Subject: Robot for taking stock of our library books

Dear design office,

Our library checks its stock by hand at night, and misplaced books stay lost for months. We want a wheeled robot that drives along the shelves, reads the UHF tags in the books and reports what stands in the wrong place. We would take 12 a year for our branches. Visitors will meet it, so it should look like a friendly white figure with head and arms, which needn't move, and a touch screen for people standing.

It should read two shelves in one pass, at any height from 650 to 1,300 mm above the floor, without staff adjusting it between bays. The shelf pitch is 300 to 350 mm, constant within a room. Leave 2 kg for two further antennas. Across its way of travel it may measure 700 mm over everything, and it must never stand higher than 2.0 m.

It has to travel at 0.4 m/s or more on hard floors, climb our 1:12 ramps, stand on them without power, and stop short of open stairs on the level. A shift is nine hours on one charge, at a mean draw of 85 W. Our chargers serve 25.6 V lithium iron phosphate packs at 6 A. Please aim at 55 kg, so that two people can lift it over a step.

Nothing that moves on it may press a hand with more than 140 N (ISO/TS 15066). It needs an emergency stop that fits a standard 22 mm panel hole. Staff must reach batteries and electronics without taking the figure apart, and must be able to push a dead robot away.

The builder is a small robot workshop with two fitters. Parts and labour should stay below 14,000 euros a robot, and all tooling together below 25,000 euros, so hardened production moulds are out.

Kind regards,
Head of Collections

---

**Two antennas for any shelf**

The awkward requirement is any height from 650 to 1,300 mm, unattended. A fixed column of panel antennas 125 mm high would need six to cover those 650 mm, more than a four-port reader serves. I take two antennas on a mast that rises and falls. Their crossbars are clamped to the mast by hand at the room's shelf pitch, drawn at 317 mm.

The mast stands at the figure's back, and the robot travels left flank first with its back to the books. The antennas then face the shelf throughout the pass, and the lidar looks forward from a slot in the left flank.

With 580 mm of stroke the lower antenna's middle travels from 579 to 1,159 mm and the upper one's from 896 to 1,476. The 1,140 mm poles reach 1,803 mm with the mast up, below the 2.0 m limit.

For the drive I compare a belt with a ball screw. The moving mast weighs about 5 kg, or 7 kg with the extra antennas, so it needs some 70 N plus friction. On a 30 mm pulley, a 150 N limit would take 2.25 N m and a gearbox. A 16 mm screw of 10 mm lead gives 2π × 0.9 × 0.27 / 0.01 = 153 N from a NEMA 23 servo of 0.27 N m, with no reduction. It also leaves no belt whose failure could drop the mast. The motor's 1 N m brake holds over 600 N through the screw.

The driver limits the force to 150 N up and 28 N down. Going up, the 50 N mast uses part of it and a hand feels 100 N. Going down, weight adds to drive: 78 N, or 98 N with the payload.

Two 15 mm profile rails, 260 mm apart, carry one 10 mm carriage plate. A bracket reaches from it through each of two 30 mm slots in the back. One wide opening would be simpler to fit, but would lay the ball screw open to hands. The strip left between the slots is 230 mm wide and only 4 mm thick, so two 16 mm square tubes are taped behind it.

**Ramps, stairs and balance**

At my estimated 62 kg, a 1:12 ramp pulls with 608 / 12 = 51 N. That is 1.8 N m at each of two 140 mm wheels. Hub motors rated at 4 N m do this directly at 0.5 m/s. Geared motors would add gearboxes and housings for two fitters to build, so the price aim favours the bought hub unit with its bearings, encoder and brake.

Rigidly mounted wheels between four castors would hang free at a ramp's foot. The wider castor pair spans 450 mm, and a 1:12 break under its middle leaves 450 / 4 / 12 = 9.4 mm. Each wheel block therefore slides on two 12 mm hardened posts, 12 mm down and 10 mm up. Two springs of 27 N and some 36 N of its own weight put 90 N on each tyre. At a friction of 0.6 the pair grips with 108 N, twice the ramp's pull.

That grip also sets the stopping distance: 72 mm from 0.5 m/s, and 97 mm with 50 ms of delay. Four laser switches under the skirt's corners watch the floor at least 160 mm ahead of the nearest castor. The wheel brakes fall in without current. A twist-lock knob in the rear service opening lifts both through Bowden cables, so a dead robot can be pushed.

The lift makes the robot heavy at the back, so the batteries stand at the front and the wheel pair sits 45 mm behind the middle, under the estimated centre of mass. The castors stand as far out as the skirt lets them swivel.

**Frame and skin at twelve a year**

The base is a 6 mm 6061 plate and a 5 mm deck, joined by turned posts. Four uprights of 30 mm slotted profile and an 8 mm lift plate form the tower. The large plates are laser cut, so a change costs no tool. Milling goes mainly into what must locate or grip: rail seats, axle blocks, motor mount, nut housing, mast brackets and clamps. Sensor brackets, guard and trays are folded from 5052 sheet, which bends without cracking at these radii. The battery pan is 3 mm steel, since it shields the cells from a knock.

For the figure I weigh hand-laid laminate, injection moulding and rotational moulding. Laminate costs hours on every shell. Injection moulds this large would break the 25,000 euro limit. Rotational moulding in PA6 needs three simple moulds, for skirt, body and head. It asks for an even 4 mm wall, generous radii and a sloped joggle at each lap, so the seams show as small Vs. Openings are routed afterwards.

Mouldings scatter, so the laps have 3 mm of play at the skirt and 2 mm at the shoulder, and the screws through lugs, post foot and screen wings run in slots. The body hangs from two bonded lugs at its top and can grow downward by the 2 mm seam. That is 0.25% of its 804 mm; PA6 can grow more from damp air alone, so the seam must widen. Lugs, doors and door frames are sintered in PA12, without moulds.

**Power and leads**

Nine hours at 85 W is 765 Wh. Two packs of 448 Wh give 896 Wh, so a shift uses 85%. At 6 A, 35 Ah returns in about six hours. Computer, reader, screen, lidar, drivers and converter losses add up to 61 W, which leaves 24 W for motors, brakes and sensors.

The antenna leads follow the carriage in a drag chain, and the wheel leads have loops for the suspension. The leads from the base's drives and sensors rise through one grommet on the deck's left, clear of the batteries. The stop button sits on the body, so its lead ends in an M12 plug at the service opening and the body can be lifted off.

**Putting it together**

Castors, wheels, battery pan, lidar and skirt go on the base. The tower is built and aligned on the bench, with nut and motor tightened last, then lowered on to the posts. The body comes down over it, followed by screen post, head and monitor. Brackets and mast are bolted on through the slots. The batteries go in last through a 230 × 290 mm door in the right flank, which also gives access to the power board and the lower part of the lift. A second door of the same size opens in the figure's front, before computer and reader.

**Check against the brief**

- Reading heights: met, 587 to 1,466 mm without a gap between the limit switches, which trip 8 and 10 mm before the buffers. Two shelves at 300 to 350 mm pitch: met, by moving the cross clamps. Reading every tag in passing and telling a shelf from its neighbour: not shown, to be tested on full shelves.
- Two further antennas, 2 kg: met for the lift's force, 70 N against 120 N rated; their mounts and leads are still to be added.
- Width: met, 635 mm from the skirt's front to the antenna faces. Height: met, 1,803 mm with the mast up.
- Speed: met, 0.5 m/s. Ramp, driving and unpowered: met by calculation, at a friction of 0.6; the brakes hold 2 × 4 / 0.07 = 114 N against 51 N.
- Stairs on the level: 97 mm needed, 160 mm available; to be tested on polished floors.
- Nine hours at 85 W from 25.6 V, with 6 A charging: met on capacity with new packs, which must be replaced before they fade to 765 / 896 = 85%; the mean draw is to be tested.
- Hand force: missed in a collision, to be tested at the lift. The set limits give 100 N at the lift, and the tyres' grip lets the robot push with 108 N, or over 140 N from a friction of 0.78, so the driver must keep each wheel under 140 × 0.07 / 2 = 4.9 N m; the impact of a moving robot comes on top and would need 62 × 0.5² / (2 × 140) = 0.055 m of give to stay at 140 N, once the motors no longer push.
- 22 mm emergency stop: met for the hole, 22.5 mm. But the button sits 262 mm above the floor on the leading flank; it must move up to 600 mm or more (ISO 13850), out of the robot's path. Pushing when dead: met, the knob lifts both brakes without current.
- Access without taking the figure apart: met for batteries and power board, for lift driver and converter (303 to 421 mm high, in the flank door's clear 280 to 534 mm), and for computer and reader. The last two sit above the flank door's top edge at 552 mm, so the front door gives a clear opening from 643 to 897 mm, over all their plugs and screws. The wheel driver sits under the deck, so it is missed: it must move within reach of a door, with a new way for its leads.
- White figure with touch screen: met, the screen's middle at 1,310 mm.
- Mass: missed, about 62 kg against 55. Batteries, wheel brakes and steel pan make up about 10 kg of it. Taking out the batteries before lifting leaves 62 − 7.2 = 54.8 kg, but wider skirt and bumpers bring it back above 55. Would a loose 1:12 ramp over the step do instead?
- Robot cost and tooling: not costed; quotes and fitters' hours must be set against 14,000 and 25,000 euros before release. Laser-cut plate, bought drive units and rotational moulds serve them.

The main weakness is a push across the way of travel. The castors carry about 430 N, so the robot starts to rock at 430 × 0.139 / 1.31 = 46 N on the screen, and goes over at less than 60 N. That is less than half the fifth of its weight I would like. Wider castors would need a wider skirt. Both must widen up to the brief's 700 mm, with shorter poles. Castors that take 49 mm to swivel and trail by 18 mm then touch down at most 350 − 49 − 18 = 283 mm from the centre of mass, front and back. The robot then starts to rock at 430 × 0.283 / 1.31 = 93 N. With the far drive wheel off the floor and 90 N still under the one 140 mm to that side, it goes over at less than (608 × 0.283 − 90 × (0.283 − 0.14)) / 1.31 = 121 N. For 122 N the castors must need less room too; a push test has to confirm it. There is also no contact bumper, and the lidar can't see past the right flank, so the robot backs only to get clear, slowly, on its five sonars there. Both flanks need a soft bumper, below the lidar slot and above the floor sensors' beams, that drops the wheel brakes and yields at under 140 N over the stopping distance, 97 mm at full speed; the robot grows longer. It must push back with more than 51 N, or a ramp's pull lengthens that distance. The lift slots are open to dust, against which blocks and nut have wipers.

**Too easily pushed over to meet visitors**

The model that follows has none of these changes yet. Wider stance, bumpers, a higher stop button, a limit on wheel torque, a wider seam under the body and access to the wheel driver hold up its release.

design.py (build123d, millimetres) builds the pieces and their assembly, and ends with product, the parts list, where each made piece names the folder of its shop programs. Its other words: bodies: what moves as one, the first standing still; joins: how the copies of a body hold; joints: a tree, each at 0 in the pose drawn; holds_by: the pair that keeps a setting, or hand, or load; stops: copies that meet at the end of a range; couples: gears, screws, belts and cables; rolls: how it runs on the floor; springs: their two ends; cables: drawn only; order: each copy with the way it comes from, and how far; show: about six seconds of the product at work; slack: loose by nature, but captive; along: threaded on before the wire is fixed; yearly: how many are made in a year; spec: the ratings, loads, sizes and flows of such a product; drives: what moves each axis; tools: tool points with their payload; unit: two parts of one bought reducer or screw. Part 1 of 4:

FILE: design.py
"""Library inventory robot. +x is its back, -y its left flank and its way of travel."""

import functools
import math
from bisect import bisect
from itertools import accumulate

from build123d import *


WALL, GLUE_GAP, WASTE = 4, 0.15, 14
FLOOR_GAP, SKIRT_SEAM, SHOULDER_SEAM, NECK_TOP = 32, 224, 1028, 1215
# Each shell laps over a joggled lip on the one below. Both seams stay open, by 2 and 1, so that the hanging body can grow and shrink against the frame.
LAP, LIP_H, COLLAR_EASE = 12, 20, 4  # a lip is moulded LIP_H high and trimmed
SKIRT_PLAY, SHOULDER_PLAY, LAP_PAD, LAP_PAD_Y = 3, 2, (20, 8, 4.2), 120  # two mouldings stray by 2.6 and 1.8 a side; foam pads centre the body on the skirt
JOGGLE_ANGLE, ROOT_R, SKIRT_ROOT, BODY_ROOT = 50, 4, SKIRT_SEAM + 2, SHOULDER_SEAM + 2.5  # the melt needs a slope, which widens each seam to a small V
SKIRT_TOP, BODY_TOP = SKIRT_SEAM + LAP, SHOULDER_SEAM + LAP
# Torso: z, front x, back x, half width, x of the widest line, fullness of the front and of the back
TORSO = [(FLOOR_GAP, -190, 212, 274, 0, 4.6, 4.6), (35, -208, 228, 292, 0, 4.6, 4.6), (46, -229, 242, 313, 0, 4.6, 4.6), (70, -245, 249, 332, 0, 4.7, 4.6),
         (105, -254, 251, 344, 0, 4.9, 4.6), (150, -257, 251, 349, 0, 5, 4.6), (224, -256, 251, 344, 0, 5, 4.7), (320, -247, 251, 324, 10, 4.6, 5),
         (450, -215, 251, 286, 40, 3.8, 5.5), (590, -162, 251, 245, 80, 3.2, 6.5), (720, -99, 251, 217, 105, 2.9, 7.5), (850, -49, 251, 204, 118, 2.7, 8),
         (950, -27, 251, 207, 120, 2.7, 7.5), (1000, -21, 249, 217, 120, 2.9, 6), (1028, -14, 244, 223, 120, 3, 4.8), (1043, -2, 238, 222, 120, 3, 4.2),
         (1058, 20, 228, 211, 120, 3.2, 3.8), (1069, 42, 213, 178, 120, 3, 3.2), (1076, 50, 200, 136, 120, 2.5, 2.6), (1086, 52, 191, 115, 120, 2.2, 2.2),
         (1102, 51, 187, 108, 119, 2.1, 2.1), (1120, 49, 187, 109, 118, 2.1, 2.1), (1160, 47, 189, 112, 118, 2.1, 2.1), (NECK_TOP, 47, 189, 112, 118, 2.1, 2.1)]
# Arm bulge: z, outer y, half depth, half thickness
ARM_X, ARM_BLEND = 118, 8
ARM = [(578, 238, 10, 10), (582, 250, 24, 24), (594, 257, 35, 36), (620, 260, 42, 48), (700, 265, 55, 66), (780, 275, 68, 82), (850, 288, 76, 92),
       (905, 299, 78, 96), (940, 297, 76, 94), (975, 283, 67, 82), (998, 262, 54, 74), (1011, 236, 40, 56), (1018, 205, 24, 36)]
CHEST_X, CHEST_SLOPE, CHEST_BLEND, COLLAR_BLEND, NECK_BLEND = 9, 24, 30, 20, 16
# Head: depth behind the face, lower edge, upper edge, half width, fullness upward and across. Its back leaves a finger's 25 mm to the antenna slider.
FACE_AT, FACE_TILT, HEAD_TAPER = (79, 0, 1310), 40, 0.08
HEAD = [(0, -176, 158, 229, 6.5, 2.5), (2, -183, 165, 236, 6.5, 2.5), (6.5, -190, 172, 243, 6.5, 2.5), (20, -196, 178, 249, 6.5, 2.5), (49, -185, 168, 247, 5.8, 2.6),
        (94, -151, 130, 230, 4.6, 2.8), (132, -103, 86, 184, 3.6, 2.8), (157, -54, 52, 116, 2.8, 2.4), (166, -24, 31, 66, 2.3, 2.1), (170, -4, 18, 28, 2, 2)]
SLOT_Y, SLOT_W, SLOT_LOW, SLOT_HIGH = 130, 30, 327, 1021
HATCH_W, HATCH_LOW, HATCH_TOP, HATCH_R, LIP_NOTCH_L = 184, SKIRT_SEAM - 6, 340, 5.5, 30
LIDAR_SLOT_L, LIDAR_SLOT_H, LIDAR_SLOT_Z = 450, 50, 140
RECESS_W, RECESS_TOP, RECESS_X = 60, 388, 249  # finger recess above the service opening
SONAR_Z, SONAR_Y, SONAR_X, SONAR_D, SONAR_HOLE, SONAR_FACE_D = 204, 166, 142, 18, 18.5, 22
ASTERN_SONAR_X = (-70, 0, 70)  # on the right flank, which the lidar can't see past
STOP_Z, STOP_HOLE, BUTTON_HOLE = 262, 22.5, 16.25  # IEC 60947-5-1 panel holes, 22 and 16
FLOOR_OPENING, FLOOR_OPENING_X, FLOOR_OPENING_R, SENSOR_WINDOW, SENSOR_WINDOW_R = (390, 430), 20, 50, (22, 22), 10
FRONT_BAY, REAR_BAY, REAR_BAY_X, REAR_BAY_Y, CASTER_BAY_R = (98, 100), (98, 112), 190, 159, 48  # room for the castors to swivel
LUG_W, LUG_T, LUG_LEG, LUG_H, LUG_SCREW_Y, FRONT_LUG_X, REAR_LUG_X, LUG_EDGE, LUG_BED = 130, 6, 10, 46, 45, 34, 218, 9, 1
# Two doors lie flush in the right flank and in the front, each on a frame that is bonded inside the body
FRONT_DOOR_AT = (0, 770)  # before computer and reader
DOOR, DOOR_AT, DOOR_R, DOOR_GAP, DOOR_LEDGE, DOOR_BOND, DOOR_FRAME_T, DOOR_SCREW_PITCH = (230, 290), (65, 407), 30, 1, 18, 16, 4, (160, 270)
DOOR_SINK, DOOR_SEAT, DOOR_PAD_D, DOOR_BOSS_D, DOOR_BOSS_L, INSERT = 1, 5.5, 10, 15, 7.5, (4, 5, 6)
# Two tubes stiffen the strip between the lift slots. Foam tape lets the body grow along them, and their feet slide on pins on the guard
RIB, RIB_WALL, RIB_X, RIB_Y, RIB_LOW, RIB_L, RIB_TAPE = 16, 1.5, 238, 75, 360, 600, (15, 1.1)
RIB_PINS, RIB_PIN_D, RIB_PIN_L, RIB_PIN_TIP, RIB_PIN_THREAD = [(RIB_X, -RIB_Y), (RIB_X, RIB_Y)], 12, 34, 3, (4, 12)
SETTING, WASHER_T = 4, 1  # slots in lugs, post foot and wings take up the mouldings' scatter

# ---- Screen
BEZEL, BEZEL_T, VIEW, GLASS = (352, 258), 2, (283, 195), (290, 202)
GLASS_T, GLASS_ROOM, GLASS_BED = 2, 1.5, 1
MONITOR_FLANGE_T, MONITOR_CASE, FACE_OPENING, FACE_OPENING_X, FACE_OPENING_R = 3, (296, 210, 40), (146, 306), 81, 10
MONITOR_HOLES = [(y, v) for y in (-165, 165) for v in (-45, 45)]
POST_X, POST_TUBE, POST_WALL, POST_PLATE_T, POST_FOOT, POST_FOOT_PITCH, POST_VENT = 118, 40, 3, 6, 90, 66, 20
POST_HEAD, POST_HEAD_V, POST_DEPTH, WING_HOLES = (130, 100), -8, 60, [(48, -25), (48, 25)]
WING_T, WING_R, WING_W = 2, 2, 120
WING_LINE = [(30, WING_T / 2 - POST_DEPTH), (154, WING_T / 2 - POST_DEPTH), (154, -WALL - WING_T / 2), (175, -WALL - WING_T / 2)]

# ---- Base
BASE, BASE_X, BASE_R, BASE_Z, BASE_T = (456, 620), 4, 155, 70, 6
DECK, DECK_R, DECK_T = (464, 500), 100, 5
BASE_TOP, DECK_Z = BASE_Z + BASE_T, SKIRT_SEAM - DECK_T
# Tower and mast stand at the back, so the battery stands at the front, and the wheels are centred under the weight.
WHEELS_X, TRACK, WHEEL_D, WHEEL_W, RIM_D, AXLE_D, AXLE_FLATS, BRAKE_D, BRAKE_T, OVERHANG = 45, 280, 140, 45, 112, 16, 14, 84, 20, 60
AXLE_Z, BLOCK_X, BLOCK_T, STEM_W, STEM_R, CLAMP_GAP = WHEEL_D / 2, TRACK / 2 - OVERHANG, 30, 44, 8, 0.3
AXLE_L, EAR_W, EAR_LOW, EAR_HIGH, SADDLE_W, SADDLE_Z = OVERHANG + BLOCK_T / 2, 140, 22, 82, 80, 45
CAP_T, CAP_HOLES = 12, [(x, y) for x in (-8, 8) for y in (-15, 15)]
GUIDE_Y, GUIDE_D, GUIDE_HOLE, BUSH_D, BUSH_L, BUSH_PLAY = 55, 12, 14, 21, 57, 0.02  # LM12LUU linear ball bushing
DROOP, BUMP, BUFFER_D, BUMP_BUFFER_D = 12, 10, 26, 18
SEAT_Z, BUFFER_T = AXLE_Z + EAR_HIGH, AXLE_Z + EAR_LOW - DROOP - BASE_TOP
SPRING_D, SPRING_WIRE, SPRING_COILS, SPRING_FREE, SPRING_L = 23, 1.6, 10, 90, 50  # 27 N each: with its own weight a wheel carries 90 N, and 73 N in the deepest dip; the castors keep 70% of the weight
SPRING_TOP, SPRING_WASHER, CIRCLIP, GROOVE_W = SEAT_Z + SPRING_L, (13, 24, 2.5), (10, 20, 1.2), 1.3  # ISO 7089 washer under a DIN 6799 clip
WHEEL_WELL, BRAKE_WELL, STEM_WELL, WELL_R = (54, 156), (48, 96), (100, 50), 6
CASTERS = [(-125, -225), (-125, 225), (202, -165), (202, 165)]  # as far out as the skirt lets them swivel
CASTER_BAYS = [(at, FRONT_BAY) for at in CASTERS[:2]] + [((REAR_BAY_X, side * REAR_BAY_Y), REAR_BAY) for side in (-1, 1)]
CASTER_PITCH, CASTER_D, CASTER_TRAIL, CASTER_PLATE_T = 38, 50, 18, 2.5
DECK_POSTS, DECK_POST_D = [(-180, -205), (-180, 205), (45, -125), (45, 125), (135, -135), (135, 135)], 16
SEAT_DEPTH, GUIDE_SEAT_D, POST_SEAT_D, FLATS_L = 1.5, GUIDE_D + 0.05, DECK_POST_D + 0.25, 10  # the posts stand in seats in base plate and deck, and have flats for a spanner
SPACERS, SPACER_D, SPACER_L = [(x, y) for x in (-45, 90) for y in (-248, 248)], 14, BASE_Z - FLOOR_GAP - WALL
STAY_PITCH, STAY_ANGLE, STAY, STAY_REACH, STAY_SETTING, STAY_PLAY = (290, 460), 45, (88, 20), 69, 14, 0.2
# A floor sensor at each corner looks out from under the skirt, at a spot 160 or more ahead of the nearest castor and 35 or more outside it
FLOOR_CORNERS, FLOOR_DIP, FLOOR_LEAD_AT, FLOOR_LEAD_D = [(-94, 278, 127, 23), (168, 233, 48, 29)], 28, -32, 14  # on the right side: x, y, heading, and how far ahead the skirt's window lies
FLOOR_SENSOR, FLOOR_SENSOR_HOLES, FLOOR_LEG, FLOOR_FOOT_HOLES = (16, 30, 11), [(-9, -11), (-9, 11)], 20, [(-12, -9), (-12, 9)]
SHEET_T, SHEET_R = 2, 2
FLOOR_LINE = [(-FLOOR_LEG, -SHEET_T / 2), (0, -SHEET_T / 2), (FLOOR_LEG * math.cos(math.radians(FLOOR_DIP)), -SHEET_T / 2 - FLOOR_LEG * math.sin(math.radians(FLOOR_DIP)))]
# Each brake has a release lever; one knob in the service opening pulls both through Bowden cables, and locks with a twist
LEVER_Z, LEVER_T, LEVER_W, LEVER_R, LEVER_RING, CABLE_STOP_X, CABLE_STOP = -33, 4, 8, 58, (68, 76), 34, (6, 44, 12)
RELEASE, RELEASE_TAB, RELEASE_TAB_R, RELEASE_STROKE, RELEASE_L = (227, -30), (24, 30), 6, 12, 44
# With the strap unhooked, the two batteries lift through the deck's notch and come out by the service door.
BATTERY, BATTERY_X, BATTERY_Y, BATTERY_PLAY, BATTERY_PAD = (100, 138, 170), -177, 69, 2, (80, 16, 3)
BATTERY_SOCKETS, BATTERY_HANDLE, BATTERY_HANDLE_X = {"link": (35, -45), "main": (35, -10)}, (16, 100, 4), -32
PAN_T, PAN_R, PAN_W, PAN_H, PAN_PITCH, BATTERY_STOP = 3, 3, 310, 85, (56, 292), (5.3, 18, 25)  # the four buffers press the batteries together
STRAP_W, STRAP_LEGS, STRAP_ENDS, STRAP_SCREW_Y, STRAP_SHIFT = 20, (-160, 150), (-178, 184), 172, 14
STRAP_LEVELS = (DECK_Z - PAN_T / 2, BASE_TOP + PAN_T + BATTERY[2] + BATTERY_PLAY + PAN_T / 2, SKIRT_SEAM + PAN_T / 2)  # hook, bridge and foot
STRAP_LINE = [(y, z - SKIRT_SEAM) for z, ends in zip(STRAP_LEVELS, ((STRAP_ENDS[0], STRAP_LEGS[0]), STRAP_LEGS, (STRAP_LEGS[1], STRAP_ENDS[1]))) for y in ends]
PAN_X, PAN_TOP = BATTERY[0] / 2 + BATTERY_PLAY + PAN_T / 2, BASE_TOP + PAN_T
PAN_LINE = [(-PAN_X, PAN_H), (-PAN_X, PAN_T / 2), (PAN_X, PAN_T / 2), (PAN_X, PAN_H)]
LIDAR_Y, LIDAR_Z, LIDAR_D = -283, 112, 76
LIDAR_HOLES, RISER_HOLES, RISER_W, RISER_X = [(x, y) for x in (-20, 20) for y in (-15, 15)], [(x, y) for x in (-50, 50) for y in (-12, 12)], 48, 37
RISER_TOP = LIDAR_Z - BASE_TOP - SHEET_T / 2
RISER_LINE = [(-58, SHEET_T / 2), (-RISER_X, SHEET_T / 2), (-RISER_X, RISER_TOP), (RISER_X, RISER_TOP), (RISER_X, SHEET_T / 2), (58, SHEET_T / 2)]
# Bought boxes: length over the flanges, width, height, pitch of their holes along and across
WHEEL_DRIVER, WHEEL_DRIVER_AT = (150, 97, 31, 140, 60), (25, -190)
LIFT_DRIVER, CONVERTER, COMPUTER, READER = (70, 118, 34, 60, 90), (70, 74, 32, 60, 50), (146, 120, 48, 136, 80), (146, 120, 26, 136, 80)
BOX_FLANGE_T, SOCKET_H = 3, 4
WHEEL_DRIVER_SOCKETS = {"power": (-50, 30), "bus": (-50, 10), "front": (-10, 30), "rear": (50, 30)}
LIFT_DRIVER_SOCKETS = {"power": (12, 45), "steps": (-12, 45), "motor": (-10, -45), "encoder": (10, -45)}
CONVERTER_SOCKETS = {"in": (-14, 25), "computer": (14, 25), "reader": (14, 0), "screen": (-14, 0), "lidar": (14, -25)}
COMPUTER_SOCKETS = {"power": (50, -48), "board": (-10, -48), "bus": (-30, -48), "lidar": (10, -48), "screen": (30, -48), "service": (-50, -48), "reader": (0, 48)}
READER_SOCKETS = {"lower": (-45, -40), "upper": (-45, -25), "data": (0, -48), "power": (50, -48)}
DECK_WINDOWS = [(-196, 0, 180, 288, 6), (BATTERY_X, -150, 28, 30, 3), (55, -195, 130, 60, 20), (55, 195, 130, 60, 20), (134, 0, 70, 68, 6)]  # the batteries' notch and the strap's bay come first
DECK_LEAD, DECK_LEAD_D = (-55, -130), 64  # all leads rise on the left, out of the batteries' way
# The guard shuts the service opening off from the lift. It carries the main breaker, the brake release, the stop button's socket and the glands of the leads that hang out.
GUARD, GUARD_X, GUARD_FIXINGS, GUARD_HOLE, CHARGE_LEAD_D, SERVICE_LEAD_D = (200, 126, 24), 213, [(225, -85), (225, 85)], 12.2, 6, 4
GLAND_X, GLAND_Y, PANEL_Z, BREAKER_Y, STOP_SOCKET_Y, BREAKER = 227, (-54, -30, -6, 18), 244, 60, -66, (20, 20, 42)
GUARD_TOP, GUARD_ROOF, PILOT_LEAD_D = SKIRT_SEAM + GUARD[1], 31, 3

# ---- Frame
PROFILE, PROFILE_SLOT, PROFILE_LIP, PROFILE_ROOM, PROFILE_CORE, PROFILE_BORE = 30, 8.2, 2.2, 16.5, 12, 6.8  # 30 x 30 slot-8 profile
PROFILE_VOID, PROFILE_VOID_PITCH = 4, 23.2
UPRIGHT_X, UPRIGHT_Y, FRAME_TOP, MEMBER_Z, END_THREAD = (45, 145), 90, 1015, (300, 560, 640, 900), 22
UPRIGHTS, MEMBER_L = [(x, y) for x in UPRIGHT_X for y in (-UPRIGHT_Y, UPRIGHT_Y)], UPRIGHT_X[1] - UPRIGHT_X[0] - PROFILE
TOP_PLATE, TOP_PLATE_X, TOP_T, NECK_LEAD_Y, NECK_LEAD_D = (204, 224), 126, 6, 64, 26
TRAY_X, TRAY_H, TRAY_LIP = UPRIGHT_X[0] - PROFILE / 2, 300, 18
TRAY_HALF, TRAY_Z = UPRIGHT_Y + PROFILE / 2 + SHEET_R + SHEET_T / 2, ((MEMBER_Z[0] + MEMBER_Z[1]) / 2, (MEMBER_Z[2] + MEMBER_Z[3]) / 2)
TRAY_LINE = [(-TRAY_HALF, -TRAY_LIP), (-TRAY_HALF, SHEET_T / 2), (TRAY_HALF, SHEET_T / 2), (TRAY_HALF, -TRAY_LIP)]
LIFT_DRIVER_AT, CONVERTER_AT, BOARD_AT, COMPUTER_AT, READER_AT = (-38, -68), (38, -68), (0, 60), (0, -72), (0, 78)
BOARD, BOARD_T, STANDOFF_L = (196, 120), 1.6, 10
BOARD_HOLES = [*((x, -50) for x in (-77, -28, 23, 80)), *((x, 56) for x in (-80, -11, 38, 80)), (-91, 18)]  # a standoff within 20 of each power plug
BOARD_PLUGS = {"charger": (-88, -52), "converter": (-67, -52), "battery": (-46, -52), "wheels": (9, -52), "lift": (33, -52), "brake": (47, -53), "wheel brakes": (65, -53),
               "button": (-75, 18), "stop": (-75, 32), "release": (-91, 32), "pilot": (-91, 42), "steps": (-60, 53), "limits": (-39, 53), "sonar": (-23, 53), "floor": (4, 53), "computer": (26, 53)}
CLINCH_HOLE, STANDOFF_HOLE = 5.4, 4.2

# ---- Lift
LIFT_STROKE, BRACKET_LOWEST, BRACKET_Z = 580, 385, 572
LIFT_DOWN, LIFT_UP = BRACKET_LOWEST - BRACKET_Z, BRACKET_LOWEST + LIFT_STROKE - BRACKET_Z
PLATE_X, PLATE_T, PLATE_W, PLATE_LOW, RAIL_BED = UPRIGHT_X[1] + PROFILE / 2, 8, 296, 250, 6  # the rails' seats are milled to RAIL_BED from the front face
RAIL, RAIL_L, RAIL_PITCH, RAIL_END, RAIL_GRIP = 15, 760, 60, 20, 9.7  # HGR15 profile rail
RUNNER_W, RUNNER_L, RUNNER_H, RUNNER_HOLES, RUNNER_Z = 34, 61.4, 28, [(y, z) for y in (-13, 13) for z in (-13, 13)], 40  # HGH15CA block
RAIL_LOW, RAIL_X = FRAME_TOP - RAIL_L, PLATE_X + RAIL_BED
RAIL_HOLES = [RAIL_END + k * RAIL_PITCH for k in range(13)]
CARRIAGE, CARRIAGE_T, CARRIAGE_X, BRACKET_RISE, CARRIAGE_WINDOW, CARRIAGE_WINDOW_Y = (300, 140), 10, RAIL_X + RUNNER_H, 25, (50, 90), 64
CARRIAGE_Z = BRACKET_Z - BRACKET_RISE
SCREW_D, SCREW_LEAD, SCREW_RISE, SUPPORT_PITCH, SUPPORT_GRIP = 16, 10, 25, 46, 32.5  # SFU1610 ball screw in BK12 and BF12 supports
SCREW_X, FIXED_Z, FIXED_L, FIXED_HOLES, FLOATING_Z, FLOATING_L, LIFT_BUFFER_T = PLATE_X - SCREW_RISE, 304, 25, (6, 19), 982, 20, 8
SCREW_LOW, LOCK_NUT_T, COUPLING_Z, COUPLING_D, COUPLING_L, COUPLING_HUB = 278, 9, 262, 32, 32, 10
NUT_D, NUT_L, NUT_FLANGE, NUT_FLATS, NUT_FLANGE_T, NUT_PCD, NUT_ANGLES = 28, 57, 48, 40, 10, 38, (-45, 0, 45, 135, 180, 225)
NUT_BORE = NUT_D + 0.5  # the nut finds the screw's axis before its flange is tightened
HOUSING, HOUSING_H, HOUSING_FRONT, HOUSING_HOLES = 50, NUT_L - NUT_FLANGE_T, 26, [(y, z) for y in (-16, 16) for z in (-15, 15)]
HOUSING_Z = FIXED_Z + FIXED_L + LIFT_BUFFER_T + NUT_FLANGE_T - LIFT_DOWN
HOUSING_RISE = HOUSING_Z + HOUSING_H / 2 - CARRIAGE_Z
MOTOR, MOTOR_L, MOTOR_PITCH, MOTOR_PILOT, MOTOR_SHAFT, MOTOR_Z = 57, 105, 47.14, 38.1, 8, 255  # NEMA 23
MOUNT_T, MOUNT_HALF, MOUNT_WING, MOUNT_SCREW_Y, MOUNT_R = 12, 31, 49, 42, 3.5
KEY_WAY_W, KEY_WAY_DEPTH = 30, 5  # lets a key reach the coupling's lower clamp screw
PLATE_NOTCH, NUT_WINDOW, CHAIN_TAB = (70, 269), (156, 334, 978), (34, 664, 708)
LIMIT_Y, LIMIT_Z, LIMIT_GAP, LIMIT_L = -60, (298, 1000), 2, 40
CHAIN_Y, CHAIN_Z, CHAIN_RISE, CHAIN_OFF, CHAIN_HOLES, CHAIN_D = (44, 104), 660, -12, 13, (20, 32), 10

# ---- Mast
POLE_X, POLE_D, POLE_WALL, POLE_L, POLE_LOW, PLUG_T, PLUG_GRIP = 305, 22, 2, 1140, 268, 2, 0.3
BAR, BAR_WALL, BAR_L, BAR_X, BAR_Z = 20, 2, 386, 280, (730, 1047)
BRACKET_W, BRACKET_H, BRACKET_BACK = 25, 55, 275
BRACKET_FRONT, BRACKET_BOLT_Z, BRACKET_GRIP = CARRIAGE_X + CARRIAGE_T, 12, 41
EYE_T, EYE_R, EYE_FRONT, EYE_EAR, EYE_BLEND = 6, 15, 246, 11, 3.5
EYE_HOLES = [(x, y) for x in (252, 267) for y in (-7, 7)]
EAR_L, PINCH_X, SLIT, POLE_PLAY = 25, 20, 2, 0.15
CLAMP_H, CLAMP_R, CLAMP_TONGUE, CLAMP_FRONT, CLAMP_EAR, CLAMP_BLEND, PINCH_Z = 30, 14.5, 14, 41.5, 12, 5.5, 8
BAR_PLAY, RELIEF_D, RELIEF_AT = 0.3, 4, 9.4
LINER_T, LINER_PLAY = 0.5, 0.2  # nylon glide tape between slider and crossbar
CHANNEL = BAR + LINER_PLAY + 2 * LINER_T
SLIDER, SLIDER_Y, SLIDER_FLOOR, SLIDER_HOLES = 36, 84, 5.5, [(x, y) for x in (-14, 14) for y in (-11, 11)]
ANTENNA, ANTENNA_T, ANTENNA_R, ANTENNA_X, ANTENNA_RISE = (110, 125), 22, 10, 356, 36
SLIDER_REACH = SLOT_Y - CLAMP_R - SLIDER / 2  # from the middle of the crossbar, until the arm meets a cross clamp
ARM_T, ARM_R, ARM_TOP, ARM_Z = 6, 8, 72, CHANNEL / 2
ANTENNA_HOLES = [(y, z) for y in (-10, 10) for z in (44, 63)]
SMA_AT, SMA_D, SMA_L = (-42, 46), 6.35, 10  # SMA jack, 1/4-36
ARM_LINE = [(-SLIDER / 2, ARM_Z + ARM_T / 2), (ANTENNA_X - BAR_X - ARM_T / 2, ARM_Z + ARM_T / 2), (ANTENNA_X - BAR_X - ARM_T / 2, ARM_TOP)]

LEAD_IN = 0.5
EDGE_BREAK = 0.4  # on cut edges that a hand meets

# ---- Threads: pitch, core drill, clearance hole
THREAD = {3: (0.5, 2.5, 3.4), 4: (0.7, 3.3, 4.5), 5: (0.8, 4.2, 5.5), 6: (1, 5, 6.6), 8: (1.25, 6.8, 9)}
SOCKET_HEAD = {3: (5.5, 2.5), 4: (7, 3), 5: (8.5, 4), 6: (10, 5), 8: (13, 6)}
BUTTON_HEAD = {3: (5.7, 1.65, 2), 4: (7.6, 2.2, 2.5), 5: (9.5, 2.75, 3), 6: (10.5, 3.3, 4), 8: (14, 4.4, 5)}
SUNK_HEAD = {3: (6.72, 2), 4: (8.96, 2.5)}

ON, UNDER = (Align.CENTER, Align.CENTER, Align.MIN), (Align.CENTER, Align.CENTER, Align.MAX)
CUT, SIDES = Mode.SUBTRACT, (-1, 1)
UP, DOWN, BACK, FRONT, RIGHT, LEFT = (0, 0, 1), (0, 0, -1), (1, 0, 0), (-1, 0, 0), (0, 1, 0), (0, -1, 0)
DOORS = {RIGHT: DOOR_AT, FRONT: FRONT_DOOR_AT}
FACE = Plane(FACE_AT, x_dir=LEFT, z_dir=(-math.cos(math.radians(FACE_TILT)), 0, math.sin(math.radians(FACE_TILT))))
CHEST = Plane((CHEST_X, 0, SHOULDER_SEAM), x_dir=RIGHT, z_dir=(math.cos(math.radians(CHEST_SLOPE)), 0, -math.sin(math.radians(CHEST_SLOPE))))
POST_Z = FRAME_TOP + TOP_T + POST_PLATE_T
POST_L = FACE_AT[2] - POST_Z - (POST_DEPTH + POST_PLATE_T - (POST_X - FACE_AT[0]) * math.cos(math.radians(FACE_TILT))) / math.sin(math.radians(FACE_TILT))


def facing(point, way):
    """A place whose z axis points that way."""
    return Plane(point, x_dir=RIGHT if abs(way[0]) > 0.7 else None if tuple(way) not in (UP, DOWN, LEFT, RIGHT) else BACK, z_dir=way).location


def square(pitch, across=None):
    return [(a * pitch / 2, b * (across or pitch) / 2) for a in SIDES for b in SIDES]


def box_holes(box, at=(0, 0)):
    return [(at[0] + a, at[1] + b) for a, b in square(*box[3:])]


def shifted(points, x, y):
    return [(x + a, y + b) for a, b in points]


def holes(points, d):
    """Round holes in the sketch being drawn."""
    with Locations(*points):
        Circle(d / 2, mode=CUT)


def slotted(points, z, d, depth, play=SETTING, turn=0):
    """Holes down from z, drawn out by play along x, or turned from it."""
    with BuildSketch(Plane.XY.offset(z)) as sketch:
        with Locations(*points):
            SlotCenterToCenter(play, d, turn) if play else Circle(d / 2)
    return extrude(sketch.sketch, -depth, mode=Mode.PRIVATE)


def drilled(places, d, depth):
    with Locations(*places):
        Cylinder(d / 2, depth, align=UNDER, mode=CUT)


def tapped(places, size, depth):
    """Blind threads, with the core hole two pitches deeper."""
    drilled(places, size, depth)
    drilled(places, THREAD[size][1], depth + 2 * THREAD[size][0])


def lead_in(places, d):
    """A chamfer at the mouth of a bore."""
    with Locations(*places):
        Cone(d / 2 - LEAD_IN, d / 2 + LEAD_IN, 2 * LEAD_IN, align=UNDER, mode=CUT)


def turned(*corners):
    """The solid of revolution about z of the outline (radius, z)."""
    with BuildPart() as part:
        with BuildSketch(Plane.XZ):
            Polygon(*corners, align=None)
        revolve(axis=Axis.Z)
    return part.part


def ring(bore, outside, length):
    return turned((bore / 2, 0), (outside / 2, 0), (outside / 2, length), (bore / 2, length))


def folded(line, thickness, radius, width):
    """A strip, bent along the centre line (x, z) and centred on y = 0."""
    with BuildPart() as part:
        with BuildSketch(Plane.XZ):
            with BuildLine():
                FilletPolyline(*line, radius=radius + thickness / 2)
            trace(line_width=thickness)
        extrude(amount=width / 2, both=True)
    return part.part


# ---- The skin

def blended(rows, count, low=None, high=None):
    """Rows at even steps on smooth curves through the given ones, from low to high of the first column."""
    steps = [math.hypot(b[0] - a[0], max(abs(v - u) for u, v in zip(a[1:4], b[1:4]))) for a, b in zip(rows, rows[1:])]
    rates = [[(v - u) / h for u, v in zip(a, b)] for a, b, h in zip(rows, rows[1:], steps)]
    slopes = [rates[0], *([2 * p * q / (p + q) if p * q > 0 else 0 for p, q in zip(a, b)] for a, b in zip(rates, rates[1:])), rates[-1]]
    run = [0, *accumulate(steps)]

    def row(s):
        k = min(bisect(run, s), len(steps)) - 1
        t, h = (s - run[k]) / steps[k], steps[k]
        return [(1 + 2 * t) * (1 - t) ** 2 * a + t * (1 - t) ** 2 * h * p + t * t * (3 - 2 * t) * b + t * t * (t - 1) * h * q for a, b, p, q in zip(rows[k], rows[k + 1], slopes[k], slopes[k + 1])]

    def place(level):
        a, b = 0, run[-1]
        for _ in range(50):
            a, b = ((a + b) / 2, b) if row((a + b) / 2)[0] < level else (a, (a + b) / 2)
        return a

    first, last = 0 if low is None else place(low), run[-1] if high is None else place(high)
    return [row(first + (last - first) * k / (count - 1)) for k in range(count)]


def oval(low, high, half, mid, along, across, count):
    """Points (a, b), evenly spaced round a full oval from a = low to high and b = -half to half; across is its fullness on the low and on the high side."""
    fine = []
    for k in range(241):
        c, s = math.cos(t := math.pi / 2 * (k // 120 + (1 - math.cos(math.pi * (k % 120) / 120)) / 2)), abs(math.sin(t))
        fine.append((mid + ((high if c > 0 else low) - mid) * abs(c) ** (2 / along), half * s ** (2 / across[c > 0])))
    run = [0, *accumulate(math.dist(p, q) for p, q in zip(fine, fine[1:]))]
    spots = [(bisect(run, s := run[-1] * k / count) - 1, s) for k in range(1, count)]
    side = [tuple(u + (v - u) * (s - run[i]) / (run[i + 1] - run[i]) for u, v in zip(fine[i], fine[i + 1])) for i, s in spots]
    return [(high, 0), *side, (low, 0), *((a, -b) for a, b in reversed(side))]


def inward(sections, depths):
    """The sections of the face that lies further in, each by its depth; the first and the last stay flat."""
    out, n = [], len(sections[0])
    for k, points in enumerate(sections):
        below, above = sections[max(k - 1, 0)], sections[min(k + 1, len(sections) - 1)]
        out.append([p - (points[(i + 1) % n] - points[i - 1]).cross(above[i] - below[i]).normalized() * depths[k] for i, p in enumerate(points)])
    for k in (0, -1):
        a, b, c = (sections[k][i * n // 3] for i in range(3))
        normal = (b - a).cross(c - a).normalized()
        level = sum((p - a).dot(normal) for p in out[k]) / n
        level = math.copysign(depths[k], level) if abs(level) > 0.9 * abs(depths[k]) else level
        out[k] = [p - normal * ((p - a).dot(normal) - level) for p in out[k]]
    return out


def lofted(sections, wall):
    return Solid.make_loft([Wire(Edge.make_spline(points, periodic=True, parameters=list(range(len(points) + 1)))) for points in (inward(sections, [wall] * len(sections)) if wall else sections)])


def torso(low, high, count, wall):
    return lofted([[Vector(x, y, z) for x, y in oval(front, back, half, mid, 2.3, (full_front, full_back), 24)]
                   for z, front, back, half, mid, full_front, full_back in blended(TORSO, count, low, high)], wall)


def arm_bulge(wall):
    return lofted([[Vector(ARM_X - b, thick - out + a, z) for a, b in oval(-thick, thick, half, 0, 2, (2, 2), 12)] for z, out, half, thick in blended(ARM, 44)], wall)


def skull(wall):
    return lofted([[FACE.from_local_coords((b * (1 + HEAD_TAPER * (2 * a - low - high) / (high - low)), a, -depth)) for a, b in oval(low, high, half, (low + high) / 2, up, (across, across), 28)]
                   for depth, low, high, half, up, across in blended(HEAD, 40)], wall)


def with_chest(solid, wall, blend):
    """The solid with the sloping flat of the chest cut and blended."""
    solid = solid.split(CHEST.offset(wall), Keep.TOP)
    return solid.fillet(blend - wall, [e for e in solid.faces().filter_by(CHEST).edges() if e.bounding_box().size.Z > 10])


def lip(root, play, wall, chest=False):
    """A lip from its flared foot, through the round root, up to its waste end. With chest, it follows the flat of the chest."""
    r, slope, sections, depths = ROOT_R + wall, math.radians(JOGGLE_ANGLE), [], []
    for run in (3 * math.sinh(k / 4) - 3 for k in range(-11, 13)):
        turn = min(max(-run / r, 0), slope)
        z = root - r * math.sin(turn) + (run + r * turn) * math.cos(turn)
        depths.append(WALL + play - ROOT_R + r * math.cos(turn) + (run + r * turn) * math.sin(turn))
        _, front, back, half, mid, *fullness = blended(TORSO, 2, z, z)[0]
        flat = CHEST_X + (z - SHOULDER_SEAM) * math.tan(math.radians(CHEST_SLOPE))
        sections.append([Vector((x + flat + math.hypot(x - flat, COLLAR_EASE)) / 2 if chest else x, y, z) for x, y in oval(front, back, half, mid, 2.3, fullness, 32)])
    return lofted([points[16:] + points[:16] for points in inward(sections, depths)], 0)


def cut_at(solid, z, keep=Keep.BOTTOM):
    return solid.split(Plane.XY.offset(z), keep)


def flat_at(solid, z):
    return next(f for f in solid.faces().filter_by(GeomType.PLANE) if abs(f.center().Z - z) < 0.01)


def joggled(skin, lip, root, inside):
    """The skin, cut back to the lip from where the lip's foot runs into it. Inside, the melt rounds that corner."""
    blank = skin.fuse(Solid.make_box(800, 800, LIP_H - ROOT_R, Plane((-400, -400, root + ROOT_R))))
    solid = blank.cut(Solid.make_box(900, 900, 2 * (LAP + LIP_H), Plane((-450, -450, root - LAP))).cut(lip))
    corner = [e for e in solid.edges() if all(root - LAP < (e @ t).Z < root - ROOT_R for t in (0, 0.5, 1)) and abs((e % 0.5).Z) < 0.3]
    return solid.fillet(ROOT_R, corner) if inside else solid


def trimmed(form, top, bottom=None):
    """The wall between a form's outside and its room, with the waste ends cut off."""
    skins = [cut_at(cut_at(form(wall), bottom, Keep.TOP) if bottom else form(wall), top) for wall in (0, WALL)]
    ends = [[flat_at(skin, z) for skin in skins] for z in (top, bottom) if z]
    rims = [Face(outside.outer_wire(), [inside.outer_wire()]) for outside, inside in ends]
    return Solid(Shell([*(skins[0].faces() + skins[1].faces() - [face for end in ends for face in end]), *rims]))


@functools.cache
def skirt_skin(wall=0):
    return torso(None, SKIRT_SEAM + WASTE, 24, wall)


@functools.cache
def skirt_lip(wall=0):
    return lip(SKIRT_ROOT, SKIRT_PLAY, wall)


def skirt_form(wall=0):
    """The skirt's outside as moulded, with its waste end; with wall, the room inside."""
    return joggled(skirt_skin(wall), skirt_lip(wall), SKIRT_ROOT, wall > 0)


@functools.cache
def trunk(wall=0):
    """The body without arms and chest."""
    return torso(SKIRT_SEAM - WASTE - wall, SHOULDER_SEAM + WASTE - 2 + wall, 36, wall)


@functools.cache
def body_skin(wall=0):
    left = arm_bulge(wall)
    solid = trunk(wall).fuse(left, left.mirror(Plane.XZ))
    return with_chest(solid.fillet(ARM_BLEND + wall, [e for e in solid.edges() if e.bounding_box().size.Z > 300 and abs(e.center().Y) > 150]), wall, CHEST_BLEND)


@functools.cache
def body_form(wall=0):
    return joggled(body_skin(wall), lip(BODY_ROOT, SHOULDER_PLAY, wall, chest=True), BODY_ROOT, wall > 0)


@functools.cache
def head_form(wall=0):
    solid = with_chest(torso(SHOULDER_SEAM - WASTE - wall, NECK_TOP, 30, wall), wall, COLLAR_BLEND).fuse(skull(wall))
    return solid.fillet(NECK_BLEND + wall, [e for e in solid.edges() if 1120 < e.bounding_box().min.Z and e.bounding_box().max.Z < NECK_TOP - NECK_BLEND and e.length > 5])


def on_skin(form, point, way):
    """The place where the line from the point meets the form's outside that way, with z along the normal."""
    spot, normal = max(max(form.faces().filter_by(GeomType.BSPLINE), key=lambda f: f.area).find_intersection_points(Axis(point, way)), key=lambda hit: hit[0].dot(Vector(way)))
    return Plane(spot, x_dir=Vector(UP).cross(normal), z_dir=normal).location


@functools.cache
def sonar_places():
    rays = [((0, y * SONAR_Y, SONAR_Z), way) for way in (BACK, FRONT) for y in SIDES] + [((x * SONAR_X, 0, SONAR_Z), way) for way in (LEFT, RIGHT) for x in SIDES]
    return [on_skin(skirt_skin(), *ray) for ray in rays + [((x, 0, SONAR_Z), RIGHT) for x in ASTERN_SONAR_X]]


def lap_pad_places():
    z = (SKIRT_ROOT + SKIRT_TOP) / 2
    return [on_skin(skirt_lip(), (0, y * LAP_PAD_Y, z), way) for way in (BACK, FRONT) for y in SIDES] + [on_skin(skirt_lip(), (0, 0, z), way) for way in (LEFT, RIGHT)]


def button_place():
    return on_skin(skirt_skin(), (0, 0, SONAR_Z), LEFT)


def stop_place():
    return on_skin(body_skin(), (0, 0, STOP_Z), LEFT)


def lidar_slot():
    with BuildSketch(Plane.XZ) as sketch:
        with Locations((0, LIDAR_SLOT_Z)):
            SlotOverall(LIDAR_SLOT_L, LIDAR_SLOT_H)
    return sketch.sketch


def lift_slot(side):
    with BuildSketch(Plane.YZ.offset(REAR_LUG_X)) as sketch:
        with Locations((side * SLOT_Y, (SLOT_LOW + SLOT_HIGH) / 2)):
            SlotOverall(SLOT_HIGH - SLOT_LOW, SLOT_W, rotation=90)
    return sketch.sketch


def hatch():
    """The service opening; it runs out at the skirt seam."""
    with BuildSketch(Plane.YZ.offset(REAR_LUG_X)) as sketch:
        with Locations((0, HATCH_TOP)):
            RectangleRounded(HATCH_W, HATCH_TOP - HATCH_LOW, HATCH_R, align=(Align.CENTER, Align.MAX))
    return sketch.sketch


def recess():
    with BuildSketch(Plane.YZ.offset(RECESS_X)) as sketch:
        with Locations((0, RECESS_TOP)):
            RectangleRounded(RECESS_W, RECESS_TOP - HATCH_TOP + 2 * HATCH_R, HATCH_R, align=(Align.CENTER, Align.MAX))
    return sketch.sketch


def door_outline(way, grown=0):
    """The opening in the body for the door on that side, or a line so much outside it."""
    with BuildSketch(Plane.XZ if way == RIGHT else Plane.YZ.offset(ARM_X)) as sketch:
        with Locations(DOORS[way]):
            RectangleRounded(DOOR[0] + 2 * grown, DOOR[1] + 2 * grown, DOOR_R + grown)
    return sketch.sketch


@functools.cache
def door_screw_places(*ways):
    """Those of the doors on these sides, or of both doors."""
    return [on_skin(trunk(), (a, 0, z) if way == RIGHT else (0, a, z), way) for way in (ways or tuple(DOORS)) for a, z in shifted(square(*DOOR_SCREW_PITCH), *DOORS[way])]


FLOOR_BRACKETS = [Location((x, side * y, BASE_Z), (0, 0, side * heading)) for x, y, heading, _ in FLOOR_CORNERS for side in SIDES]
FLOOR_TAB = Pos(FLOOR_LINE[2][0], 0, FLOOR_LINE[2][1]) * Rot(0, FLOOR_DIP, 0) * Pos(0, 0, -SHEET_T / 2)  # the lower edge of a bracket's tip


def in_plan(place, x, y=0):
    return tuple(round(v, 2) for v in (place * Pos(x, y)).position)[:2]


FLOOR_WINDOWS = [in_plan(at, FLOOR_CORNERS[k // 2][3]) for k, at in enumerate(FLOOR_BRACKETS)]
FLOOR_LEADS, FLOOR_HOLES = [in_plan(at, FLOOR_LEAD_AT) for at in FLOOR_BRACKETS], [in_plan(at, *hole) for at in FLOOR_BRACKETS for hole in FLOOR_FOOT_HOLES]


def floor_opening():
    with BuildSketch() as sketch:
        with Locations((FLOOR_OPENING_X, 0)):
            RectangleRounded(*FLOOR_OPENING, FLOOR_OPENING_R)
        for at, size in CASTER_BAYS:
            with Locations(at):
                RectangleRounded(*size, CASTER_BAY_R)
        with Locations(*FLOOR_WINDOWS):
            RectangleRounded(*SENSOR_WINDOW, SENSOR_WINDOW_R)
    return sketch.sketch


def lip_notch():
    """The skirt's lip stops on both sides of the service opening."""
    with BuildSketch(Plane.XY.offset(HATCH_LOW)) as sketch:
        with Locations((RECESS_X, 0)):
            RectangleRounded(LIP_NOTCH_L, HATCH_W, HATCH_R)
    return sketch.sketch


def face_opening():
    """The room for the monitor's case, cut plumb through the sloping face."""
    with BuildPart() as part:
        with BuildSketch(Plane.XY.offset(FACE_AT[2])):
            with Locations((FACE_OPENING_X, 0)):
                RectangleRounded(*FACE_OPENING, FACE_OPENING_R)
        extrude(amount=FACE_OPENING[0], both=True)
        with Locations(FACE):
            Box(*BEZEL, 4 * WALL, mode=Mode.INTERSECT)
    return part.part


def make_skirt():
    with BuildPart() as part:
        add(trimmed(skirt_form, SKIRT_TOP))
        extrude(lip_notch(), 2 * LAP, UP, mode=CUT)
        extrude(floor_opening(), BASE_Z, UP, mode=CUT)
        extrude(lidar_slot(), 400, LEFT, mode=CUT)
        drilled([at * Pos(0, 0, WALL) for at in sonar_places()], SONAR_HOLE, 3 * WALL)
        drilled([button_place() * Pos(0, 0, WALL)], BUTTON_HOLE, 3 * WALL)
        drilled([(x, y, BASE_Z) for x, y in SPACERS], THREAD[5][2], BASE_Z)
    return part.part


def make_body():
    with BuildPart() as part:
        add(trimmed(body_form, BODY_TOP, SKIRT_SEAM))
        for opening in (lift_slot(-1), lift_slot(1), hatch(), recess()):
            extrude(opening, 50, BACK, mode=CUT)
        for way in DOORS:
            extrude(door_outline(way), 400, way, mode=CUT)
        drilled([stop_place() * Pos(0, 0, WALL)], STOP_HOLE, 3 * WALL)
    return part.part


def door(way):
    """Stands on its frame's bosses with four pads."""
    places = door_screw_places(way)
    with BuildPart() as part:
        extrude(door_outline(way, -DOOR_GAP), 400, way)
        add(trunk(), mode=Mode.INTERSECT)
        add(trunk(WALL), mode=CUT)
        with Locations(*(at * Pos(0, 0, -DOOR_SEAT) for at in places)):
            Cylinder(DOOR_PAD_D / 2, DOOR_SEAT - WALL / 2, align=ON)
        drilled([at * Pos(0, 0, DOOR_SINK) for at in places], DOOR_PAD_D - 1, 2 * DOOR_SINK)
        drilled(places, THREAD[4][2], DOOR_SEAT)
    return part.part


def door_frame(way):
    places = door_screw_places(way)
    seats = [at * Pos(0, 0, -DOOR_SEAT) for at in places]
    with BuildPart() as part:
        extrude(door_outline(way, DOOR_BOND), 400, way)
        extrude(door_outline(way, -DOOR_LEDGE), 400, way, mode=CUT)
        add(trunk(WALL + GLUE_GAP), mode=Mode.INTERSECT)
        add(trunk(WALL + GLUE_GAP + DOOR_FRAME_T), mode=CUT)
        with Locations(*seats):
            Cylinder(DOOR_BOSS_D / 2, DOOR_BOSS_L, align=UNDER)
        drilled(places, DOOR_PAD_D + 2 * DOOR_GAP, DOOR_SEAT)
        drilled(seats, INSERT[1], DOOR_BOSS_L)
    return part.part


def make_door():
    """Gives on to batteries, power board and lift."""
    return door(RIGHT)


def make_door_frame():
    return door_frame(RIGHT)


def make_front_door():
    """Gives on to computer and reader."""
    return door(FRONT)


def make_front_door_frame():
    return door_frame(FRONT)


def make_back_rib():
    with BuildPart() as part:
        with BuildSketch():
            RectangleRounded(RIB, RIB, 0.5)
            Rectangle(RIB - 2 * RIB_WALL, RIB - 2 * RIB_WALL, mode=CUT)
        extrude(amount=RIB_L)
    return part.part


def make_rib_pin():
    """Its tip finds the rib as the body is lowered."""
    with BuildPart() as part:
        Cylinder(RIB_PIN_D / 2, RIB_PIN_L, align=ON)
        chamfer(part.edges().sort_by(Axis.Z)[-1], RIB_PIN_TIP)
        chamfer(part.edges().sort_by(Axis.Z)[0], LEAD_IN)
        tapped([facing((0, 0, 0), DOWN)], *RIB_PIN_THREAD)
    return part.part


def make_head():
    """Head, neck and shoulder cap in one."""
    with BuildPart() as part:
        add(head_form())
        split(bisect_by=Plane.XY.offset(SHOULDER_SEAM), keep=Keep.TOP)
        add(head_form(WALL), mode=CUT)
        add(face_opening(), mode=CUT)
        drilled([FACE * Pos(y, v, WALL) for y, v in MONITOR_HOLES], THREAD[4][2], 3 * WALL)
    return part.part

def lug(side, hole_x):
    """A shelf for the top plate, with a leg that is bonded inside the body's front (side -1) or back (side 1). The body's joggle bears on it through a bed of adhesive."""
    shelf_z, room = FRAME_TOP + TOP_T, body_form(WALL)
    blank = Pos(hole_x + side * (40 - LUG_EDGE), 0, shelf_z + LUG_T) * Box(80, LUG_W, LUG_H, align=UNDER, mode=Mode.PRIVATE)
    behind = Pos(-side * LUG_LEG, 0, 0) * cut_at(room, shelf_z)
    bed = cut_at(blank, SHOULDER_SEAM - LAP, Keep.TOP) - Pos(-side * LUG_BED, 0, -LUG_BED) * room
    with BuildPart() as part:
        add(blank)
        add(Pos(-side * GLUE_GAP, 0, 0) * room, mode=Mode.INTERSECT)
        add(bed, mode=CUT)
        add(behind, mode=CUT)
        add(slotted([(hole_x, y * LUG_SCREW_Y) for y in SIDES], shelf_z + LUG_T, THREAD[5][2], LUG_T), mode=CUT)
    return part.part


def make_front_lug():
    return lug(-1, FRONT_LUG_X)


def make_rear_lug():
    return lug(1, REAR_LUG_X)


# ---- Base

GUIDES = shifted(square(2 * BLOCK_X, 2 * GUIDE_Y), WHEELS_X, 0)
CASTER_HOLES = [hole for at in CASTERS for hole in shifted(square(CASTER_PITCH), *at)]
PAN_HOLES, STAY_HOLES, STRAP_HOLE = shifted(square(*PAN_PITCH), BATTERY_X, 0), square(*STAY_PITCH), (BATTERY_X, STRAP_SCREW_Y)
BASE_M4 = box_holes(WHEEL_DRIVER, WHEEL_DRIVER_AT) + shifted(RISER_HOLES, 0, LIDAR_Y) + FLOOR_HOLES
POST_SEATS = ((GUIDES, GUIDE_SEAT_D), (DECK_POSTS, POST_SEAT_D))


def plate(sketch, thickness):
    with BuildPart() as part:
        extrude(sketch, thickness)
    return part.part


def seat_posts(z, way):
    """The posts' seats in the face at z."""
    for points, d in POST_SEATS:
        places = [facing((x, y, z), way) for x, y in points]
        drilled(places, d, SEAT_DEPTH)
        lead_in(places, d)


def base_flat():
    with BuildSketch() as sketch:
        with Locations((BASE_X, 0)):
            RectangleRounded(*BASE, BASE_R)
        for well, inboard in ((WHEEL_WELL, 0), (BRAKE_WELL, BRAKE_WELL[0] / 2), (STEM_WELL, STEM_WELL[0] / 2)):
            with Locations(*((WHEELS_X + x * (TRACK / 2 - inboard), 0) for x in SIDES)):
                RectangleRounded(*well, WELL_R, mode=CUT)
        holes(GUIDES + DECK_POSTS, THREAD[6][2])
        holes(FLOOR_LEADS, FLOOR_LEAD_D)
    return sketch.sketch


def base_rims(face):
    """The base plate's outline and its wheel wells."""
    return [face.outer_wire(), *(wire for wire in face.inner_wires() if len(wire.edges()) > 1)]


def make_base_plate():
    with BuildPart() as part:
        extrude(base_flat(), BASE_T)
        chamfer([edge for face in part.faces().filter_by(Plane.XY) for rim in base_rims(face) for edge in rim.edges()], EDGE_BREAK)
        seat_posts(BASE_T, UP)
        for points, d in ((SPACERS, THREAD[5][2]), (CASTER_HOLES + PAN_HOLES, 5), (BASE_M4, 4)):
            drilled([(x, y, BASE_T) for x, y in points], d, BASE_T)
    return part.part


def deck_flat():
    with BuildSketch() as sketch:
        RectangleRounded(*DECK, DECK_R)
        with Locations(RELEASE):
            RectangleRounded(*RELEASE_TAB, RELEASE_TAB_R)
        for x, y, length, width, radius in DECK_WINDOWS:
            with Locations((x, y)):
                RectangleRounded(length, width, radius, mode=CUT)
        holes([DECK_LEAD], DECK_LEAD_D)
        holes([RELEASE], GUARD_HOLE)
        holes(GUIDES + DECK_POSTS, THREAD[6][2])
        holes(UPRIGHTS, THREAD[8][2])
    return sketch.sketch


def make_deck():
    with BuildPart() as part:
        extrude(deck_flat(), DECK_T)
        seat_posts(0, DOWN)
        for points, d in ((GUARD_FIXINGS, THREAD[4][2]), (STAY_HOLES, 5), ([STRAP_HOLE], 6)):
            drilled([(x, y, DECK_T) for x, y in points], d, DECK_T)
    return part.part


def stay_flat():
    """The origin is the tip of its nose."""
    with BuildSketch() as sketch:
        SlotOverall(*STAY, align=(Align.MAX, Align.CENTER))
        with Locations((-STAY_REACH, 0)):
            SlotCenterToCenter(STAY_SETTING, THREAD[5][2], mode=CUT)
    return sketch.sketch


def make_rim_stay():
    """Is pushed out to the skirt's lip and screwed down there, so that the deck takes a knock on the rim."""
    return plate(stay_flat(), DECK_T)


def stay_places():
    places = []
    for x, y in STAY_HOLES:
        way = Vector(math.copysign(math.cos(math.radians(STAY_ANGLE)), x), math.copysign(math.sin(math.radians(STAY_ANGLE)), y))
        nose = on_skin(skirt_lip(WALL), (x, y, SKIRT_SEAM + DECK_T), way).position - way * STAY_PLAY
        places.append(Plane((nose.X, nose.Y, SKIRT_SEAM), x_dir=way, z_dir=UP).location)
    return places


# Turned posts: diameter, length, thread at both ends and its depth
POST_CHAMFER, POST_LOW, DECK_POST_L = 0.5, BASE_TOP - SEAT_DEPTH, DECK_Z - BASE_TOP + 2 * SEAT_DEPTH
DECK_POST, GUIDE_POST, SPACER = (DECK_POST_D, DECK_POST_L, 6, 15), (GUIDE_D, DECK_POST_L, 6, 15), (SPACER_D, SPACER_L, 5, 12)
DECK_POST_FLATS, GUIDE_FLATS, GROOVE_Z = 13, 10, SPRING_TOP + SPRING_WASHER[2] - POST_LOW


def post(d, length, size, depth, flats=None):
    with BuildPart() as part:
        Cylinder(d / 2, length, align=ON)
        chamfer(part.edges().filter_by(GeomType.CIRCLE), POST_CHAMFER)
        tapped([facing((0, 0, 0), DOWN), facing((0, 0, length), UP)], size, depth)
        if flats:
            with Locations(*((0, y * (flats + d) / 2, length) for y in SIDES)):
                Box(d, d, FLATS_L, align=UNDER, mode=CUT)
    return part.part


def make_deck_post():
    return post(*DECK_POST, DECK_POST_FLATS)


def make_guide_post():
    """A clip in its groove keeps the spring loaded while the deck is off."""
    with BuildPart() as part:
        add(post(*GUIDE_POST, GUIDE_FLATS))
        add(ring(CIRCLIP[0], GUIDE_D + 1, GROOVE_W).moved(Pos(0, 0, GROOVE_Z + CIRCLIP[2] - GROOVE_W)), mode=CUT)
    return part.part


def make_skirt_spacer():
    return post(*SPACER)


def axle_block_outline():
    low = CLAMP_GAP - AXLE_FLATS / 2
    with BuildSketch(Plane.YZ) as sketch:
        with Locations((0, (EAR_LOW + EAR_HIGH) / 2)):
            RectangleRounded(EAR_W, EAR_HIGH - EAR_LOW, 2)
        with Locations((0, low)):
            Rectangle(STEM_W, SADDLE_Z - low, align=(Align.CENTER, Align.MIN))
        fillet([v for v in sketch.vertices() if abs(abs(v.X) - STEM_W / 2) < 0.01 and abs(v.Y - EAR_LOW) < 0.01], STEM_R)
        with Locations((0, SADDLE_Z)):
            RectangleRounded(SADDLE_W, EAR_HIGH, STEM_R, align=(Align.CENTER, Align.MIN), mode=CUT)
    return sketch.sketch


def make_axle_block():
    """The cap draws the axle's flats into the groove; each ear holds a ball bushing against a shoulder, and a spring stands on it."""
    with BuildPart() as part:
        extrude(axle_block_outline(), BLOCK_T / 2, both=True)
        Box(BLOCK_T, AXLE_D + 0.2, AXLE_FLATS, mode=CUT)
        seats = [facing((0, y * GUIDE_Y, EAR_LOW), DOWN) for y in SIDES]
        drilled(seats, GUIDE_HOLE, EAR_HIGH - EAR_LOW)
        drilled(seats, BUSH_D + BUSH_PLAY, BUSH_L)
        lead_in(seats, BUSH_D + BUSH_PLAY)
        tapped([facing((x, y, CLAMP_GAP - AXLE_FLATS / 2), DOWN) for x, y in CAP_HOLES], 5, 14)
    return part.part


def cap_flat():
    with BuildSketch() as sketch:
        RectangleRounded(BLOCK_T, STEM_W, 2)
        holes(CAP_HOLES, THREAD[5][2])
    return sketch.sketch


def make_axle_cap():
    return plate(cap_flat(), CAP_T)


def make_spring():
    return ring(SPRING_D - 2 * SPRING_WIRE, SPRING_D, SPRING_L)


def make_battery_pan():
    """Steel, as it shields the cells from a knock on the skirt and from the front tyre."""
    with BuildPart() as part:
        add(folded(PAN_LINE, PAN_T, PAN_R, PAN_W))
        drilled([(x - BATTERY_X, y, PAN_T) for x, y in PAN_HOLES], THREAD[5][2], PAN_T)
    return part.part


def make_battery_strap():
    """Hooks under the deck at its far end; one screw holds the end at the door."""
    with BuildPart() as part:
        add(folded(STRAP_LINE, PAN_T, PAN_R, STRAP_W))
        drilled([(STRAP_SCREW_Y, 0, PAN_T)], THREAD[6][2], PAN_T)
    return part.part


def make_floor_bracket():
    with BuildPart() as part:
        add(folded(FLOOR_LINE, SHEET_T, SHEET_R, FLOOR_SENSOR[1]))
        drilled([(x, y, 0) for x, y in FLOOR_FOOT_HOLES], THREAD[4][2], SHEET_T)
        drilled([FLOOR_TAB * Pos(x, y, SHEET_T) for x, y in FLOOR_SENSOR_HOLES], 3, SHEET_T)
    return part.part


# The guard is drawn lying on its face: x across the robot, y upward from its middle, the flanges along z.
GUARD_Z, GUARD_FLAT = SKIRT_SEAM + GUARD[1] / 2, [side - 2 * (SHEET_T + SHEET_R) for side in GUARD[:2]]
GUARD_LINES = [[(-half, GUARD[2]), (-half, SHEET_T / 2), (half, SHEET_T / 2), (half, last)] for half, last in zip(((side - SHEET_T) / 2 for side in GUARD[:2]), (GUARD[2], GUARD_ROOF))]
GLANDS = [(GLAND_X, y) for y in GLAND_Y]
FLANGE_HOLES = [(1, GLANDS, GUARD_HOLE), (1, RIB_PINS, THREAD[4][2]), (-1, GUARD_FIXINGS, CLINCH_HOLE), (-1, [RELEASE], GUARD_HOLE)]  # in the roof (1) and in the foot (-1)
PANEL_HOLES = [(y, PANEL_Z - GUARD_Z) for y in (BREAKER_Y, STOP_SOCKET_Y)]


def make_guard():
    with BuildPart() as part:
        add(folded(GUARD_LINES[0], SHEET_T, SHEET_R, GUARD_FLAT[1]))
        add(folded(GUARD_LINES[1], SHEET_T, SHEET_R, GUARD_FLAT[0]), rotation=(0, 0, 90))
        drilled([(x, y, SHEET_T) for x, y in PANEL_HOLES], GUARD_HOLE, SHEET_T)
        for side, points, d in FLANGE_HOLES:
            drilled([facing((y, side * GUARD[1] / 2, x - GUARD_X), (0, side, 0)) for x, y in points], d, SHEET_T)
    return part.part


def make_lidar_riser():
    with BuildPart() as part:
        add(folded(RISER_LINE, SHEET_T, SHEET_R, RISER_W))
        drilled([(x, y, SHEET_T) for x, y in RISER_HOLES], THREAD[4][2], SHEET_T)
        drilled([(x, y, LIDAR_Z - BASE_TOP) for x, y in LIDAR_HOLES], THREAD[3][2], SHEET_T)
    return part.part


# ---- Frame

PROFILE_HOLES = [((0, 0), PROFILE_BORE), *((at, PROFILE_VOID) for at in square(PROFILE_VOID_PITCH))]


def profile_corners():
    half, slot, room, core, lip = PROFILE / 2, PROFILE_SLOT / 2, PROFILE_ROOM / 2, PROFILE_CORE / 2, PROFILE / 2 - PROFILE_LIP
    edge = [(half, -half + 1), (half, -slot), (lip, -slot), (lip, -room), (room + 2, -room), (core, 2 - core)]
    edge += [(a, -b) for a, b in reversed(edge)]
    return [(a * c - b * s, a * s + b * c) for c, s in ((1, 0), (0, 1), (-1, 0), (0, -1)) for a, b in edge]


def frame_profile(length, cross_holes=()):
    with BuildPart() as part:
        with BuildSketch():
            Polygon(*profile_corners(), align=None)
            for at, d in PROFILE_HOLES:
                holes([at], d)
        extrude(amount=length)
        drilled([facing((0, 0, 0), DOWN), facing((0, 0, length), UP)], 8, END_THREAD)
        for z in cross_holes:
            drilled([facing((PROFILE / 2, 0, z), BACK)], THREAD[8][2], PROFILE)
    return part.part
